We sell baby-care sets, and parents tell us that ordinary clippers slip in the hand and scatter clippings in the cot. We want a nail clipper for babies that an adult wears on a finger by a ring.

1. Volume is 300,000 a year. Factory cost should be at most US$0.90 each, before packing.
2. One hand must hold and work it, leaving the other free for the baby's finger. The ring must take a forefinger 20 mm wide and 15 mm thick.
3. It must cut nails up to 9 mm wide and 0.3 mm thick, and leave a rounded end. The edges must open at least 1 mm.
4. Allow 80 N at the edges for a cut. The thumb should give no more than 20 N for this, and move no more than 18 mm before the edges meet.
5. A firm squeeze of 40 N by the thumb must do no damage.
6. Put away, it must fit a pouch pocket of 70 x 28 x 38 mm. It may weigh up to 25 g.
7. Clippings must not fly out sideways.
8. The cutting parts must come out for cleaning without tools, by a straight pull of 8 to 25 N, and must not rattle when in place.
9. It lives in a damp bathroom and is rinsed with soap and warm water. It must not rust.
10. It should last 10,000 cuts.
11. The parent should be able to smooth the cut nail without a second tool.

It is an adult's tool, sold with a warning to keep it away from children. It need not pass toy tests.

The designer's answer:

**What a thin nail asks of one thumb**

The brief wants 80 N at the edges for 20 N at the thumb, so the mechanism must multiply by at least four. The thumb has only 18 mm to close the jaws.

Pressing directly on a sprung jaw gives no gain. Small nippers would: with the pivot 10 mm behind the edges, 40 mm handles are enough (80 x 10 / 20). But they need two stout jointed halves and a return spring, which works against the cost aim. Two flat leaves joined at the tail are jaws and spring in one, and a cam lever supplies the force.

**One lever, three positions**

A lever fixed in its cutting position stands at about 47 degrees. Its tip would be some 57 mm above the bottom of the ring, and the pouch allows 38. So the lever turns on a cross pin through a post, and the post turns in the leaves.

- Folded, the lever lies about 3 degrees above level. The highest point is the cover's rear end, at about 33 mm.
- Lifted, it stands on a flat on its nose, 2.6 mm from the pin. This holds the edges 0.2 mm apart while the lever is swung half a turn.
- Tipped over, it rests on the cam's long face, 1.8 mm from the pin. The leaf rises 0.8 mm at the post, and the edges open by 0.8 x 33.2 / 27.5 + 0.2, or about 1.2 mm.

The cam's heel then does the cutting. The centre of its rounding lies 2.7 mm behind the pin, and the edges meet after 20 to 22 degrees, about 12 mm of unloaded thumb travel. A heel at 1.8 mm would ask less force, but needs about 37 degrees and 21 mm.

**Force through the steel**

The heel presses about 25 mm ahead of the leaves' root, and the edges lie 33.2 mm ahead of it. For 80 N at the edges the heel gives 80 x 33.2 / 25, or 106 N, plus about 25 N to bend the leaves. With the heel's arm at 2.15 mm and the thumb 33 mm from the pin, that is 131 x 2.15 / 33 = 8.5 N. Friction brings it to an estimated 11 to 12 N.

The leaves are 1 mm stainless 420, 10 mm wide at the edges and hardened to about 52 HRC, so one material serves as edge and spring. The edges are concave, with a 16 mm radius, to leave a rounded nail. The leaves are formed further apart than they sit, the upper by 3.2 degrees and the lower by 2.1, so they stay pressed against cam and post head.

**A stop for the strong thumb**

Past the cut, the lever would go on bowing the leaves. Its plastic cover therefore lands on the holder's roof, about 16 mm behind the pin. By then the thumb gives an estimated 15 N, the cam 220 N and the edges 135 N.

- Leaf at the post hole: 135 N x 5.7 mm over a section modulus of 6.7 x 1² / 6 gives about 690 MPa. The most strained section sees 0.0039 x 200,000, or about 780 MPa. Soft stainless would bend; hardened 420 yields near 1,400 MPa.
- Roof: the rest of a 40 N squeeze puts (40 - 15) x 33 / 16, or 52 N, on it.
- Post: 220 + 52 - 40 = 232 N. Its section at the cross hole is 2.4 mm², so it sees about 95 MPa, which stainless 304 wire carries.
- Lever arm: 40 N x 17 mm gives about 118 MPa at its rims; beside the front peg's hole they see about 130 MPa, against roughly 210 MPa yield for zinc.

**A holder that lets the clipper go**

Moulding plastic round the steel would hold it well but prevent cleaning. Two screwed shells add a piece and screws. One moulded holder with a pocket open at the front does the job: the clipper slides in tail first, and a catch on a sprung tongue rises 0.6 mm into a slot in the tail. The catch has a 30 degree ramp for entry and a 45 degree back for release.

The lower leaf springs against the pocket's floor and cocks the tail between floor and roof, which should stop rattle. Cheeks 3.4 mm thick close the sides of the jaws.

The ring's bore is 22 x 17.4 mm, with a 2.4 mm wall that thins to little over 1 mm under the front of the pocket. Behind it a paddle, 24 mm wide, rests on the other fingers. The holder is ABS: in zinc, over six times as dense, it would break the 25 g limit alone.

**Shapes that suit 300,000 a year**

- Holder: injection moulded, parted in its middle plane. Two slides draw apart lengthwise, one for the pocket and one for the tongue and a hollow that thins the throat. This needs draft and a catch without undercuts.
- Leaves: blanked and bent from one strip thickness, spot welded on a 10 mm land, then hardened and ground as a pair so that the edges match.
- Lever: die cast in zinc, because cam, fork, rim and grip grooves come from one shot. Machining them from steel would not suit the cost aim. It is drilled, then chrome plated.
- Post: headed from wire, trimmed to two flats and cross drilled.
- Cross pin: headed from stainless 420 wire, knurled at one end and hardened.
- Cover: moulded in ABS, with two pegs heat staked into the lever.
- Grip pad: cut from bought self-adhesive emery film. It gives the folded lever a non-slip tip and files the nail.

**Putting it together**

1. Weld, harden, grind and polish the leaves.
2. Stick the pad into the lever, lay the cover over the pad's end and stake the pegs.
3. Push the post up through both leaves.
4. Squeeze the jaws, set the fork over the post and press in the cross pin.
5. Check the edges against a light and make a test cut.
6. Slide the clipper into the holder until it clicks, then fold the lever.

**Check against the brief**

1. Cost: not costed; quotes must be held against US$0.90 before tooling. The sprung leaves, the moulded-in catch and the absence of screws serve it.
2. Ring: met, 22 x 17.4 mm at its narrowest for 20 x 15 mm. One-handed use is to be tested.
3. Nail: width met at 10 mm for 9 mm; opening met at about 1.2 mm for 1 mm; 0.3 mm thickness to be tested; the rounded end comes from the edge's curve.
4. Thumb force: met, an estimated 11 to 12 N near the tip. The grip grooves start 31 mm from the pin, behind the rear peg's head, where the thumb gives 12 x 33 / 31, or about 13 N; a thumb 19 mm from the pin would have to give about 21 N, so the instructions must name the grooves. Travel: not shown. It is about 12 mm unloaded at 33 mm from the pin, but 80 N bows the leaves by about 0.63 x 80 / 135, or 0.37 mm, at the cam. Held until the edges meet, that makes about 17 mm, and 20 mm at the very tip, against 18 mm. The heel must move further behind the pin.
5. 40 N squeeze: to be tested. The stresses worked out above lie below yield; the roof is estimated at 20 MPa, about half of its yield.
6. Pouch: met, 62 x 24 x 33 mm in 70 x 28 x 38 mm. Mass: met, 21 g of 25 g.
7. Clippings: to be tested. The sides are closed, the front is open.
8. Removal: to be tested, estimated at 15 N folded and 22 N ready to cut. Rattle: to be tested.
9. Rust: to be tested. The steel is stainless and the zinc plated.
10. Life: to be tested. The leaves reach an estimated 0.39 % strain at the stop, which is high for a spring, and the plated zinc heel will bed in under full strokes. Fatigue and the heel's contact stress must be worked out; if the plating breaks, the heel needs a steel face.
11. Smoothing: provided by the emery pad, to be tested.

Some other weak spots stay open. A hard drop can unseat the clipper, the price of removal by hand; drop tests must settle the angle of the catch's back. The standing lever clears the cheeks by only 0.17 mm as it swings; the side play of post and leaves, 0.15 and 0.1 mm, can use this up, so its nose must be narrower. The paddle's root is 5.1 mm thick and may sink a little in moulding; if so, it must be cored. The two leaves differ, so each needs its own forming tool.

design.py (build123d, millimetres) builds the pieces and their assembly, and ends with product, the parts list, where each made piece names the folder of its shop programs. Its other words: bodies: what moves as one, the first standing still; joins: how the copies of a body hold; joints: a tree, each at 0 in the pose drawn; after: joints that move first; holds_by: the pair that keeps a setting, or hand, or load; stops: copies that meet at the end of a range; followers: pushed along until they touch; springs: their two ends; order: each copy with the way it comes from, and how far; show: about six seconds of the product at work; stands: false if it is held, hung or bolted down; set: formed after fitting; comes_out: pulls right out; flexes: a piece that bends as the hinge; limbs: a latch, tab or flap that bends as part of its piece; yearly: how many are made in a year; spec: the ratings, loads, sizes and flows of such a product.

FILE: design.py
"""Baby nail clipper in a finger-ring holder.

The lever is lifted out of its seat and stands on its nose, which holds the jaws almost shut.
Swung half a turn and tipped over, it lays its hump on the upper leaf: the jaws open, and a press closes them.
Pressed further, it bows the leaves to load the edges, until its cover lands on the holder.
The clipper is sprung between the floor and the roof of the holder's pocket, and pulls out over a catch for cleaning.
"""
from math import cos, degrees, radians, sin, tan

from build123d import *


# Holder
HOLDER_TOP, HOLDER_W, NOSE_R = 27.5, 17.8, 4
BORE_A, BORE_B, RING_WALL, RING_W = 11, 8.7, 2.4, 10.4  # A and B: half axes of the oval finger hole
RING_END, THROAT_R = -12, 7  # the ring runs out into the throat at this angle
WAIST_Z, SHOULDER_Z, WAIST_R, SHOULDER_R = 12.5, 19.2, 12, 7
BELLY_Z, BELLY_RISE = 21.4, 3
PADDLE_X, PADDLE_R, PADDLE_BLEND = 50, 12, 15
SWEEP_X, SWEEP, SWEEP_R = 48, 1.5, 300  # the paddle curves up toward the tail
EDGE_R, BORE_EDGE_R, DRAFT, SLIDE_DRAFT = 1, 0.6, 1.1, 0.55
CHANNEL_W, MOUTH_Z, MOUTH_L = 11, 18.9, 5.5  # the cheeks' inner edges are sharp
ROOF_X, SEAT_X, SEAT_Z = 17.5, 44, 27
BROW_Z, BROW_H, BROW_L = 26.15, 0.5, 1.2  # the roof's front edge; its bevels lead the tail under it and the lever over it
SIDE_PLAY, FLOOR_RELIEF = 0.1, 0.4  # room for the leaves to slide in the pocket and to bow in it
TONGUE_L, TONGUE_W, SLIT = 9, 4.6, 1  # spring tongue in the pocket's floor
CATCH_W, CATCH_H, CATCH_LEAD, CATCH_BACK = 2.8, 0.6, 30, 45  # its catch, with an easy ramp in and a steep one out
CORE_X, CORE_Z, CORE_H, CORE_W, CORE_LEAN, CORE_R = 23, 15.2, 5, 11, 60, 1.2  # hollow behind the ring

# Leaves
LEAF_T, LEAF_W, LEAF_TOP = 1, 10, 25.5
EDGE_X, EDGE_ARC, GAP = 0.8, 16, 0.2
LIP_H, LIP_ANGLE, LIP_R = 2.2, 35, 2
FACE_ANGLE, FACE_H, BEVEL_ANGLE = 80, 1, 30  # ground faces of the cutting edge
LEAF_L, TAIL_W, TAIL_R, TAPER_X, TAIL_TOP, TAIL_FALL = 48, 9, 1.5, 14, 25.4, 1
CRANK_X, DIP_X, DIP, ROOT_X, BEND_R = 10.5, 25, 0.45, 34, 5  # the upper leaf dips under the roof; both meet at the root
UPPER_FREE, LOWER_FREE = 3.2, 2.1  # degrees by which each leaf is bent further open than it sits, at dip and root
NUGGET_D, EYE_L, EYE_W = 5, 2, 5  # the spot weld, on a land of twice its size, and the slot for the catch behind it

# Post and cross pin
POST_X, POST_D, POST_OVER, POST_PLAY = 6.5, 3, 1.7, 0.3
FLATS_W, FLATS_L = 2.2, 3.2  # they line the cross hole up with the lever's
HEAD_D, HEAD_H, HEAD_RIM = 5, 0.9, 0.4
PIN_D, PIN_PLAY, PIN_END_R = 1.5, 0.1, 0.25
PIN_SHANK, KNURL_D, KNURL_L = 1.44, 1.6, 2.6

# Lever, from the pin; the sizes of cam, nose and slot hold with the lever standing at LIFT
LIFT, LEVER_L, LEVER_W, LEVER_EDGE_R, LEVER_DRAFT = 41.5, 38.7, 9.8, 0.4, 1
ARM_TOP, ARM_BOTTOM, ARM_START, ARM_BLEND = 1.1, -1.5, 6, 10
CAM_FACE, HEEL, HEEL_R = 1.8, 3.9, 1.2
NOSE_L, NOSE_BACK, TOE_R, BACK_R = 2.6, 0.5, 1.4, 0.7  # the flat that it stands on
SLOT_W, SLOT_TOP, SLOT_DRAFT = 3.6, 3.2, 2
RELIEF_D = 3.15  # the slot's top is eased, so that it clears the post at full stroke
RIM, RECESS, RECESS_DRAFT = 0.7, 0.5, 3
GRIP_X, GRIP_PITCH, GROOVES, GROOVE_W, GROOVE_DEPTH = 31.5, 0.9, 7, 0.6, 0.2  # thumb grip, far enough out for a light cut
FOOT_X, FOOT_Y, FOOT_Z, FOOT_R = 3, 3.1, -1.4, 1.1  # two studs on which the folded lever rests, clear of the roof

# Cover
COVER_TOP, COVER_END, COVER_SLOPE, COVER_BEVEL, COVER_LAND, COVER_R = 3.6, 32.6, 3, 15, 0.4, 0.3
PEG_XS, PEG_D, PEG_PLAY, PEG_DRAFT = (9.2, 28), 2, 0.2, 1
STAKE_D, STAKE_H = 3.2, 0.6  # the pegs' heads, heat staked flush into the lever's thumb side
COVER_PLAY, PAD_PLAY, PAD_LAP = 0.15, 0.2, 2  # room at each side in the lever's recess; the cover clamps the pad's end

RING_A, RING_B, HOLDER_L = BORE_A + RING_WALL, BORE_B + RING_WALL, PADDLE_X + PADDLE_R
UPPER_EDGE_Z = LEAF_TOP - LIP_H
LOWER_EDGE_Z = UPPER_EDGE_Z - GAP
LEAF_BOTTOM, TAIL_BOTTOM, PIN_Z = LOWER_EDGE_Z - LIP_H, TAIL_TOP - 2 * LEAF_T, LEAF_TOP + NOSE_L
CRANK, TAIL_END, EYE_X = TAIL_BOTTOM - LEAF_BOTTOM, LEAF_L + 1, ROOT_X + 2 * NUGGET_D + EYE_L / 2
TONGUE_END, POST_L = EYE_X + EYE_L / 2, PIN_Z + POST_OVER - LEAF_BOTTOM
TONGUE_X, RECESS_Z = TONGUE_END - TONGUE_L, ARM_TOP - RECESS
EDGE_AXIS = Axis((EDGE_X - EDGE_ARC, 0, 0), (0, 0, 1))
UP, AHEAD = (Align.CENTER, Align.CENTER, Align.MIN), (Align.MIN, Align.CENTER)


def slope(angle):
    return tan(radians(angle))


def tail_fall(x):
    return (x - ROOT_X) * slope(TAIL_FALL)


def floor_z(x):
    """The rear of the pocket's floor, which carries the tail's end."""
    return TAIL_BOTTOM - tail_fall(LEAF_L) + (x - LEAF_L) * slope(SLIDE_DRAFT)


def roof_z(x):
    """The roof's underside, which holds the leaves down at their root."""
    return TAIL_TOP - (x - ROOT_X) * slope(SLIDE_DRAFT)


# The outer face of each leaf from the side, with its lip turned down
UPPER_SHAPE = [(POST_X, LIP_H), (CRANK_X, LIP_H), (DIP_X, TAIL_TOP - DIP - UPPER_EDGE_Z),
               *[(x, TAIL_TOP - tail_fall(x) - UPPER_EDGE_Z) for x in (ROOT_X, TAIL_END)]]
LOWER_SHAPE = [(POST_X, LIP_H), (CRANK_X, LIP_H), *[(x, LIP_H - CRANK + tail_fall(x)) for x in (ROOT_X, TAIL_END)]]


def round_corners(sketch, *corners):
    """Rounds the sketch's corner nearest to each point with that point's radius."""
    for point, radius in corners:
        fillet(sketch.vertices().sort_by_distance(Vector(point))[0], radius)


def border(faces):
    """The edges round a patch of faces."""
    edges = [edge for face in faces for edge in face.edges()]
    return ShapeList(edge for edge in edges if edges.count(edge) == 1)


def leaf_plan(margin=0.0):
    end, front, tail = LEAF_L + margin, LEAF_W / 2 + margin, TAIL_W / 2 + margin
    with BuildSketch() as plan:
        Polygon((-1, -front), (TAPER_X, -front), (end, -tail), (end, tail), (TAPER_X, front), (-1, front), align=None)
        fillet(plan.vertices().group_by(Axis.X)[-1], TAIL_R + margin)
    return plan.sketch


def holder_side(inset):
    """Ring, throat, belly and back of the holder from the side, less the draft."""
    end, top = HOLDER_L + 2, HOLDER_TOP - inset
    with BuildSketch() as side:
        with BuildLine():
            ring = EllipticalCenterArc((RING_A, RING_B), RING_A - inset, RING_B - inset, start_angle=180, arc_size=180 + RING_END)
            throat = ring @ 1 + (ring % 1) * ((BELLY_Z + inset - (ring @ 1).Y) / (ring % 1).Y)
            belly = throat.Y + (SWEEP_X - throat.X) * slope(BELLY_RISE)
            Polyline(ring @ 1, throat, (SWEEP_X, belly), (end, belly + (end - SWEEP_X) * slope(BELLY_RISE + SWEEP)),
                     (end, top + (end - SWEEP_X) * slope(SWEEP)), (SWEEP_X, top), (inset, top), ring @ 0)
        make_face()
        round_corners(side, (throat, THROAT_R + inset), ((SWEEP_X, belly), SWEEP_R), ((SWEEP_X, top), SWEEP_R), ((inset, top), NOSE_R - inset))
    return side.sketch


def holder_body():
    """The holder's outside, drafted both ways from its middle plane."""
    waist, shoulder = (-RING_W / 2, WAIST_Z), (-HOLDER_W / 2, SHOULDER_Z)
    with BuildPart() as body:
        for y in (0, HOLDER_W):
            with BuildSketch(Plane.XZ.offset(y)):
                add(holder_side(y * slope(DRAFT)))
        loft(ruled=True)
        # straight flanks that swell into the paddle
        with BuildSketch(Plane.XY.offset(-1)) as plan:
            Rectangle(2 * PADDLE_X, HOLDER_W)
            with Locations(Location((PADDLE_X, 0), 180)):
                Circle(PADDLE_R)
            fillet(plan.vertices().filter_by_position(Axis.X, 0, PADDLE_X), PADDLE_BLEND)
        extrude(amount=2 * HOLDER_TOP, mode=Mode.INTERSECT)
        # the ring is narrower than the nose
        with BuildSketch(Plane.YZ) as front:
            Polygon((-HOLDER_W, -1), (-RING_W / 2, -1), waist, shoulder, (-HOLDER_W / 2, BELLY_Z), (-HOLDER_W, BELLY_Z), align=None)
            round_corners(front, (waist, WAIST_R), (shoulder, SHOULDER_R))
        extrude(amount=PADDLE_X, both=True, mode=Mode.SUBTRACT)
        flank = body.faces().filter_by(lambda face: face.normal_at().Y < -0.1)
        fillet(border(flank).filter_by_position(Axis.Y, -HOLDER_W, -1), EDGE_R)
        # finger hole
        for y in (0, HOLDER_W):
            with BuildSketch(Plane.XZ.offset(y)), Locations((RING_A, RING_B)):
                Ellipse(BORE_A + y * slope(DRAFT), BORE_B + y * slope(DRAFT))
        loft(ruled=True, mode=Mode.SUBTRACT)
        bore = body.faces().sort_by_distance((RING_A, -RING_W / 4, RING_B))[0]
        fillet([edge for edge in bore.edges() if edge.bounding_box().max.Y < -1], BORE_EDGE_R)
        mirror(about=Plane.XZ)
    return body.part


def channel_plan(start_x, centre_x):
    """The channel between the cheeks, narrowing to a round end."""
    start, end = (CHANNEL_W / 2 - x * slope(SLIDE_DRAFT) for x in (start_x, centre_x))
    with BuildSketch() as plan:
        with BuildLine():
            sides = Polyline((centre_x, end), (start_x, start), (start_x, -start), (centre_x, -end))
            TangentArc(sides @ 1, sides @ 0, tangent=sides % 1)
        make_face()
    return plan.sketch


def room(side, plan):
    """What lies inside both a side view and a plan."""
    with BuildPart() as part:
        with BuildSketch(Plane.XZ):
            Polygon(*side, align=None)
        extrude(amount=CHANNEL_W, both=True)
        extrude(plan, 2 * HOLDER_TOP, dir=(0, 0, 1), mode=Mode.INTERSECT)
    return part.part


def strip_plan(start_x, end_x, width):
    """A strip of this width at its start, which widens from there by the slide's draft."""
    start, end = width / 2, width / 2 + abs(end_x - start_x) * slope(SLIDE_DRAFT)
    with BuildSketch() as plan:
        Polygon((start_x, -start), (end_x, -end), (end_x, end), (start_x, start), align=None)
    return plan.sketch


def brow_bevel(edge_z, face_z, plan):
    """A bevel along the roof's round front edge."""
    r = CHANNEL_W / 2 - ROOF_X * slope(SLIDE_DRAFT) - SIDE_PLAY
    with BuildPart() as bevel:
        with BuildSketch(Plane.XZ), Locations((ROOF_X, 0)):
            Polygon((0, edge_z), (r, edge_z), (r + BROW_L, face_z), (0, face_z), align=None)
        revolve(axis=Axis((ROOF_X, 0, 0), (0, 0, 1)))
        extrude(plan, 2 * HOLDER_TOP, dir=(0, 0, 1), mode=Mode.INTERSECT)
    return bevel.part


def catch_side(foot_x, angle, end_x):
    """From the side: a ramp that rises from the floor to the catch's top, and runs on at that height."""
    height = TAIL_BOTTOM - tail_fall(EYE_X) + CATCH_H - floor_z(EYE_X)
    return [(x, floor_z(x) + z) for x, z in ((foot_x, 0), (end_x, 0), (end_x, height), (foot_x + height / slope(angle), height))]


def holder_pocket(reach=1):
    """Room for the clipper and seat for the stowed lever; both open to the front.
    The lower leaf springs against the floor at its crank, and so cocks the tail between roof and floor without play."""
    draft, end, sky, middle = slope(SLIDE_DRAFT), SEAT_X + CHANNEL_W, HOLDER_TOP + reach, (CRANK_X + ROOT_X) / 2
    floor = [(-reach, MOUTH_Z - reach * draft), (MOUTH_L, MOUTH_Z + MOUTH_L * draft), (CRANK_X, LEAF_BOTTOM),
             (middle, LEAF_BOTTOM + CRANK / 2 - FLOOR_RELIEF), *[(x, floor_z(x)) for x in (ROOT_X, TAIL_END)]]
    roof = [(x, roof_z(x)) for x in (TAIL_END, -reach)]
    seat = [(ROOF_X, SEAT_Z), (end, SEAT_Z + (end - ROOF_X) * draft), (end, sky), (ROOF_X, sky)]
    with BuildPart() as pocket:
        add(room(floor + [(TAIL_END, sky), (-reach, sky)], channel_plan(-reach, ROOF_X)))
        add(room(seat, channel_plan(-reach, SEAT_X)))
        add(room(floor + roof, leaf_plan(SIDE_PLAY)))  # sleeve round the leaves
        add(brow_bevel(BROW_Z, roof_z(ROOT_X), leaf_plan(SIDE_PLAY)))
        add(brow_bevel(BROW_Z + BROW_H, SEAT_Z + 0.1, channel_plan(-reach, SEAT_X)))
        add(room(catch_side(TONGUE_END - EYE_L, CATCH_LEAD, TAIL_END), strip_plan(ROOT_X, TAIL_END, CATCH_W)), mode=Mode.SUBTRACT)
    return pocket.part


def tongue_relief(reach=HOLDER_L + 1):
    """Slits that free the tongue, and the steep back of its catch; they run out under the paddle."""
    side = [(TONGUE_X, BELLY_Z - 2), (reach, BELLY_Z - 2), (reach, floor_z(reach)), (TONGUE_X, floor_z(TONGUE_X))]
    with BuildPart() as relief:
        add(room(side, strip_plan(TONGUE_X, reach, TONGUE_W + 2 * SLIT) - strip_plan(TONGUE_END, TONGUE_X, TONGUE_W)))
        add(room(catch_side(TONGUE_END, -CATCH_BACK, reach), strip_plan(ROOT_X, reach, CATCH_W)))
    return relief.part


def throat_core(reach=ROOT_X, margin=0.0):
    """Hollow that evens out the wall behind the ring, open to the rear."""
    with BuildPart() as core:
        with BuildSketch(Plane.YZ.offset(CORE_X)) as section:
            with Locations((0, CORE_Z + CORE_H / 2)):
                Trapezoid(CORE_W, CORE_H, CORE_LEAN, rotation=180)
            fillet(section.vertices(), CORE_R)
            offset(amount=margin)
        extrude(amount=reach - CORE_X, dir=(1, 0, 0), taper=-DRAFT)
        with BuildSketch(Plane.XZ), Locations((RING_A, RING_B)):
            Ellipse(RING_A, RING_B)
        extrude(amount=HOLDER_W, both=True, mode=Mode.SUBTRACT)
    return core.part


def cored_body():
    """The holder's outside with its hollow, whose rim is rounded for the finger that lies there."""
    with BuildPart() as body:
        add(holder_body())
        add(throat_core(), mode=Mode.SUBTRACT)
        fillet(body.edges(Select.NEW), BORE_EDGE_R)
    return body.part


def make_holder():
    with BuildPart() as holder:
        add(cored_body())
        add([holder_pocket(), tongue_relief()], mode=Mode.SUBTRACT)
    return holder.part


def leaf(shape):
    """A spring leaf with a concave lip turned down; its cutting edge lies at z = 0."""
    inside = LIP_H - LEAF_T
    knee = (EDGE_X + inside / slope(LIP_ANGLE), inside)
    face_x = EDGE_X + FACE_H / slope(FACE_ANGLE)
    bevel_x = face_x + (LIP_H - FACE_H) / slope(BEVEL_ANGLE)
    with BuildPart() as part:
        with BuildSketch(Plane.XZ) as lip:
            Polygon((EDGE_X, 0), knee, (CRANK_X, inside), (CRANK_X, LIP_H), (bevel_x, LIP_H), (face_x, FACE_H), align=None)
            round_corners(lip, (knee, LIP_R))
        revolve(axis=EDGE_AXIS)
        split(bisect_by=Plane.YZ.offset(POST_X), keep=Keep.BOTTOM)
        with BuildSketch(Plane.XZ) as strip:
            Polygon(*[(x, z - LEAF_T) for x, z in shape], *shape[::-1], align=None)
            fillet(strip.vertices().filter_by_position(Axis.X, CRANK_X, ROOT_X), BEND_R)
        extrude(amount=LEAF_W, both=True)
        extrude(leaf_plan(), 2 * LIP_H, both=True, mode=Mode.INTERSECT)
        with Locations((POST_X, 0)):
            Hole((POST_D + POST_PLAY) / 2)
        with BuildSketch(), Locations((EYE_X, 0)):
            SlotOverall(EYE_W, EYE_L, rotation=90)
        extrude(amount=2 * LIP_H, both=True, mode=Mode.SUBTRACT)
    return part.part


def make_upper_leaf():
    return leaf(UPPER_SHAPE)


def make_lower_leaf():
    return leaf(LOWER_SHAPE)


def post_section():
    """Half section of the post; z = 0 is the face of its head."""
    r, rim = POST_D / 2, (HEAD_D / 2, -HEAD_RIM)
    with BuildSketch() as section:
        with BuildLine():
            Polyline(rim, (HEAD_D / 2, 0), (r, 0), (r, POST_L), (0, POST_L), (0, -HEAD_H))
            TangentArc((0, -HEAD_H), rim, tangent=(1, 0))
        make_face()
        round_corners(section, ((r, 0), 0.2), ((r, POST_L), 0.4), (rim, 0.3))
    return section.sketch


def make_post():
    with BuildPart() as post:
        with BuildSketch(Plane.XZ):
            add(post_section())
        revolve(axis=Axis.Z)
        with Locations([(0, side * (FLATS_W + POST_D) / 2, POST_L - FLATS_L) for side in (-1, 1)]):
            Box(POST_D, POST_D, FLATS_L, align=UP, mode=Mode.SUBTRACT)
        with Locations(Plane.XZ.shift_origin((0, 0, PIN_Z - LEAF_BOTTOM))):
            Hole((PIN_D + PIN_PLAY) / 2)
    return post.part


def pin_section():
    """Half section of the cross pin, which grips one prong by its knurled end."""
    end, r, knurl = LEVER_W / 2, PIN_SHANK / 2, KNURL_D / 2
    with BuildSketch() as section:
        Polygon((0, -end), (r, -end), (r, end - KNURL_L - 0.15), (knurl, end - KNURL_L), (knurl, end), (0, end), align=None)
        round_corners(section, ((r, -end), PIN_END_R), ((knurl, end), PIN_END_R))
    return section.sketch


def make_cross_pin():
    with BuildPart() as pin:
        with BuildSketch(Plane.XZ):
            add(pin_section())
        revolve(axis=Axis.Z)
    return pin.part


def standing(x, z):
    """A point of the standing lever's nose, in the lever's own side view."""
    return Vector(x, z).rotate(Axis.Z, -LIFT)


def hump_back(height):
    """Where the back of the lever's hump has this height."""
    return (HEEL - height * cos(radians(LIFT))) / sin(radians(LIFT))


def lever_plan(inset, start):
    centre = LEVER_L - LEVER_W / 2
    with BuildSketch() as plan:
        with Locations((start, 0)):
            Rectangle(centre - start, LEVER_W - 2 * inset, align=AHEAD)
        with Locations((centre, 0)):
            Circle(LEVER_W / 2 - inset)
        split(bisect_by=Plane.YZ.offset(start))
    return plan.sketch


def lever_body():
    toe, back, heel = standing(-CAM_FACE, -NOSE_L), standing(NOSE_BACK, -NOSE_L), standing(-CAM_FACE, HEEL)
    arm, foot = (ARM_START, ARM_BOTTOM), (hump_back(ARM_TOP), ARM_TOP)
    with BuildPart() as body:
        with BuildSketch(Plane.XZ) as side:
            Polygon(toe, back, arm, (LEVER_L + 1, ARM_BOTTOM), (LEVER_L + 1, ARM_TOP), foot, heel, align=None)
            round_corners(side, (toe, TOE_R), (back, BACK_R), (heel, HEEL_R), (foot, LEVER_EDGE_R), (arm, ARM_BLEND))
        extrude(amount=LEVER_W, both=True)
        with BuildSketch(Plane.XY.offset(-NOSE_L)):
            add(lever_plan(-NOSE_L * slope(LEVER_DRAFT), -HEEL))
        extrude(amount=NOSE_L + HEEL + 1, taper=LEVER_DRAFT, mode=Mode.INTERSECT)
        sides = body.faces().filter_by(lambda face: abs(face.normal_at().Z - sin(radians(LEVER_DRAFT))) < 1e-3)
        fillet(border(sides), LEVER_EDGE_R)
    return body.part


def lever_slot():
    """Round-topped slot for the post, square to the cam's face and wider toward the nose."""
    r, depth = SLOT_W / 2, 2 * HEEL
    top, wide = SLOT_TOP - r, r + depth * slope(SLOT_DRAFT)
    with BuildPart() as slot:
        with BuildSketch(Plane.YZ.rotated((0, LIFT, 0))):
            with BuildLine():
                sides = Polyline((-r, top), (-wide, top - depth), (wide, top - depth), (r, top))
                TangentArc(sides @ 1, sides @ 0, tangent=sides % 1)
            make_face()
        extrude(amount=depth, both=True)
        Cylinder(RELIEF_D / 2, depth + 1)
    return slot.part


def peg_heads():
    """The countersinks in the lever's thumb side, which the pegs' heads fill."""
    with BuildPart() as heads, Locations([(x, 0, ARM_BOTTOM) for x in PEG_XS]):
        Cone(STAKE_D / 2, (PEG_D + PEG_PLAY) / 2, STAKE_H, align=UP)
    return heads.part


def lever_casting():
    with BuildPart() as lever:
        add(lever_body())
        with Locations([(FOOT_X, y, FOOT_Z) for y in (-FOOT_Y, FOOT_Y)]):
            Sphere(FOOT_R)
        add([lever_slot(), peg_heads()], mode=Mode.SUBTRACT)
        with BuildSketch(Plane.XY.offset(ARM_TOP)):  # recess for cover and pad
            add(lever_plan(RIM, ARM_START))
        extrude(amount=-RECESS, taper=RECESS_DRAFT, mode=Mode.SUBTRACT)
        with BuildSketch(Plane.XY.offset(ARM_BOTTOM + STAKE_H)), Locations([(x, 0) for x in PEG_XS]):  # peg holes
            Circle((PEG_D + PEG_PLAY) / 2)
        extrude(amount=ARM_TOP - ARM_BOTTOM, taper=-RECESS_DRAFT, mode=Mode.SUBTRACT)
        with BuildSketch(Plane.XZ), Locations([(GRIP_X + i * GRIP_PITCH, ARM_BOTTOM) for i in range(GROOVES)]):  # thumb grip
            Trapezoid(GROOVE_W, GROOVE_DEPTH, 45, align=UP[1:])
        extrude(amount=LEVER_W, both=True, mode=Mode.SUBTRACT)
    return lever.part


def make_lever():
    with BuildPart() as lever:
        add(lever_casting())
        with Locations(Plane.XZ):
            Hole(PIN_D / 2)
    return lever.part


def cover_underside():
    """The cover's lower edge from the side: down the hump, along the recess, and over the pad's end."""
    land, deck, start, end = COVER_TOP - COVER_LAND, ARM_TOP + COVER_PLAY, ARM_START + COVER_PLAY, COVER_END - PAD_LAP - PAD_PLAY
    return [(hump_back(land) + 1.5 * COVER_PLAY, land), (hump_back(deck) + 1.5 * COVER_PLAY, deck), (start, deck),
            (start + 0.1, RECESS_Z), (end - 0.1, RECESS_Z), (end, ARM_TOP), (COVER_END, ARM_TOP)]

def moulded_cover(peg_l):
    """The cover with plain pegs of this length."""
    under, half = cover_underside(), LEVER_W / 2 - RIM - COVER_PLAY
    front, top = under[0][0], half - (COVER_TOP - ARM_TOP) * slope(COVER_BEVEL)
    with BuildPart() as cover:
        with BuildSketch(Plane.XZ):
            Polygon(*under, (COVER_END, ARM_TOP + COVER_LAND), (COVER_END - COVER_SLOPE, COVER_TOP), (front + 0.1, COVER_TOP), align=None)
        extrude(amount=half, both=True)
        with BuildSketch(Plane.YZ):
            Polygon((half, 0), (half, ARM_TOP), (top, COVER_TOP), (-top, COVER_TOP), (-half, ARM_TOP), (-half, 0), align=None)
        extrude(amount=LEVER_L, mode=Mode.INTERSECT)
        fillet(cover.edges().group_by(Axis.Z)[-1], COVER_R)
        with BuildSketch(Plane.XY.offset(RECESS_Z)), Locations([(x, 0) for x in PEG_XS]):  # pegs
            Circle(PEG_D / 2)
        extrude(amount=-peg_l, taper=PEG_DRAFT)
    return cover.part


def make_lever_cover():
    with BuildPart() as cover:
        add([moulded_cover(RECESS_Z - ARM_BOTTOM - STAKE_H), peg_heads()])
    return cover.part


def make_grip_pad():
    """Emery on self-adhesive film: the non-slip tip of the folded lever, which also files the cut nail."""
    with BuildPart() as pad:
        with BuildSketch() as plan:
            add(lever_plan(RIM + PAD_PLAY, COVER_END - PAD_LAP))
            fillet(plan.vertices().group_by(Axis.X)[0], RECESS)
        extrude(amount=RECESS)  # the grit is left off
    return pad.part


if __name__ == "__main__":
    at_lever = Location((POST_X, 0, PIN_Z), (0, -LIFT, 0))
    assembly = Compound(children=[
        Location() * make_holder(),  # Holder-1
        Location((0, 0, LOWER_EDGE_Z), (180, 0, 0)) * make_lower_leaf(),  # Lower leaf-1
        Location((0, 0, UPPER_EDGE_Z)) * make_upper_leaf(),  # Upper leaf-1
        Location((POST_X, 0, LEAF_BOTTOM)) * make_post(),  # Post-1
        Location((POST_X, 0, PIN_Z), (90, 0, 0)) * make_cross_pin(),  # Cross pin-1
        at_lever * make_lever(),  # Lever-1
        at_lever * make_lever_cover(),  # Lever cover-1
        at_lever * Pos(0, 0, RECESS_Z) * make_grip_pad(),  # Grip pad-1
    ])

SEATED, STOWED, READY, SHUT, LANDED = -39.8, -38.6, 91.5, 111.5, 129.5  # angles of the lever from standing
JAW_SHUT, JAW_OPEN = -round(degrees(GAP / (ROOT_X - EDGE_X)), 2), 1.6  # the edges open by about 1.2
LEAST_OPENING, CUT_NEWTONS, THUMB_NEWTONS = 1, 80, 40  # a cut takes about 12 of the thumb; this is a firm squeeze against the stop
LEVER_UP = [-sin(radians(LIFT)), 0, cos(radians(LIFT))]
WELD = [ROOT_X + NUGGET_D, 0, TAIL_TOP - LEAF_T]
BEIGE = "#e3d6c0 plastic"

product = {
    "name": "Baby nail clipper with finger ring",
    "yearly": 300000,
    "pieces": {
        "Holder": {"folder": "holder", "material": "ABS", "finish": BEIGE},
        "Lower leaf": {"folder": "lower_leaf", "material": "stainless steel 420", "finish": "polished stainless steel"},
        "Upper leaf": {"folder": "upper_leaf", "material": "stainless steel 420", "finish": "polished stainless steel"},
        "Post": {"folder": "post", "material": "stainless steel 304", "finish": "stainless steel"},
        "Cross pin": {"folder": "cross_pin", "material": "stainless steel 420", "finish": "stainless steel"},
        "Lever": {"folder": "lever", "material": "zinc", "finish": "chrome"},
        "Lever cover": {"folder": "lever_cover", "material": "ABS", "finish": BEIGE, "set": True},
        "Grip pad": {"folder": "grip_pad", "material": "PET", "finish": "#35334a plastic"},
    },
    "bodies": {"holder": ["Holder-1"], "clipper": ["Lower leaf-1"], "jaw": ["Upper leaf-1"], "post": ["Post-1"],
               "lever": ["Lever-1", "Cross pin-1", "Lever cover-1", "Grip pad-1"]},
    "joins": [["Upper leaf-1", "Lower leaf-1", "weld"],  # spot weld amid the tail's land, lined up by a pin in the post holes
              ["Cross pin-1", "Lever-1", "press"],  # knurled in one prong, free in the post and in the other prong
              ["Lever cover-1", "Lever-1", "stake"],
              ["Grip pad-1", "Lever-1", "glue"]],
    "joints": [
        {"name": "pull out", "type": "slide", "on": "holder", "moves": "clipper", "at": WELD, "axis": [-1, 0, 0],
         "range": [0, LEAF_L + 2], "comes_out": True, "holds_by": ["tongue", "Lower leaf-1"]},
        # the floor keeps the lower leaf still; the upper one turns at its root here, and its bow past SHUT is left off
        {"name": "jaw", "type": "hinge", "on": "clipper", "moves": "jaw", "at": [ROOT_X, 0, TAIL_TOP - LEAF_T / 2], "axis": [0, 1, 0],
         "range": [JAW_SHUT, JAW_OPEN], "flexes": "Upper leaf-1"},
        # it turns all round while the lever stands on its nose; stowed or ready, the cheeks keep the lever in line
        {"name": "swivel", "type": "hinge", "on": "clipper", "moves": "post", "at": [POST_X, 0, LEAF_TOP], "axis": [0, 0, 1]},
        # folded, it rests on its studs at STOWED, and pressed down it meets the seat at SEATED;
        # swung round, it shuts the jaws at SHUT, and loads their edges until its cover meets the roof at LANDED
        {"name": "lever", "type": "hinge", "on": "post", "moves": "lever", "at": [POST_X, 0, PIN_Z], "axis": [0, -1, 0],
         "range": [SEATED, LANDED], "after": {"swivel": 180}, "holds_by": ["Upper leaf-1", "Lever-1"]}],
    "limbs": [{"name": "tongue", "of": "Holder-1", "at": [TONGUE_X, 0, (BELLY_Z + TAIL_BOTTOM) / 2], "axis": [0, 1, 0], "range": [0, 4.5],
               "box": [[TONGUE_X, -(TONGUE_W + SLIT) / 2, BELLY_Z - 1], [TONGUE_END + SLIT / 2, (TONGUE_W + SLIT) / 2, TAIL_BOTTOM + LEAF_T]]}],
    # the upper leaf bears on the lever's cam and the lower one on the rim of the post's head; both are given on the post's axis
    "springs": [{"copy": "Upper leaf-1", "from": ["clipper", WELD], "to": ["lever", [POST_X, 0, PIN_Z]]},
                {"copy": "Lower leaf-1", "from": ["post", [POST_X, 0, LEAF_BOTTOM]], "to": ["jaw", WELD]}],
    "followers": [{"joint": "jaw", "between": ["Upper leaf-1", "Lever-1"], "toward": 1},
                  {"joint": "tongue", "between": ["tongue", "Lower leaf-1"], "toward": -1}],
    "stops": [{"joint": "lever", "at": LANDED, "between": ["Lever cover-1", "Holder-1"]},
              {"joint": "jaw", "at": JAW_SHUT, "between": ["Upper leaf-1", "Lower leaf-1"]}],
    "order": [{"group": "lever", "steps": [{"put": ["Lever-1"]},
                                           {"put": ["Grip pad-1"], "from": LEVER_UP, "travel": 10},
                                           {"put": ["Lever cover-1"], "from": LEVER_UP, "travel": 10}]},
              # the leaves are hardened and ground as a pair once welded, and squeezed while the cross pin goes in
              {"group": "clipper", "steps": [{"put": ["Lower leaf-1"]},
                                             {"put": ["Upper leaf-1"], "from": [0, 0, 1], "travel": 10},
                                             {"put": ["Post-1"], "from": [0, 0, -1], "travel": 15},
                                             {"put": ["@lever"], "from": [0, 0, 1], "travel": 15},
                                             {"put": ["Cross pin-1"], "from": [0, -1, 0], "travel": 15}]},
              {"put": ["Holder-1"]},
              {"put": ["@clipper"], "from": [-1, 0, 0], "travel": 50}],
    "show": [{"move": {"swivel": 180}, "seconds": 0.7}, {"move": {"lever": READY}, "seconds": 0.8},
             *2 * [{"move": {"lever": SHUT}, "seconds": 0.6}, {"move": {"lever": READY}, "seconds": 0.5}],
             {"move": {"lever": 0}, "seconds": 0.5}, {"move": {"swivel": 0}, "seconds": 0.5}, {"move": {"lever": STOWED}, "seconds": 0.5},
             {"move": {"pull out": 25}, "seconds": 0.6}, {"move": {"pull out": 0}, "seconds": 0.5}],
    "stands": False,
    "spec": {"grams": 21, "loads": [{"joint": "lever", "newtons": THUMB_NEWTONS}],
             "work": [{"drive": "lever", "by": "finger", "out": "jaw", "travel": degrees(LEAST_OPENING / ROOT_X), "newtons": CUT_NEWTONS * ROOT_X}]},
}
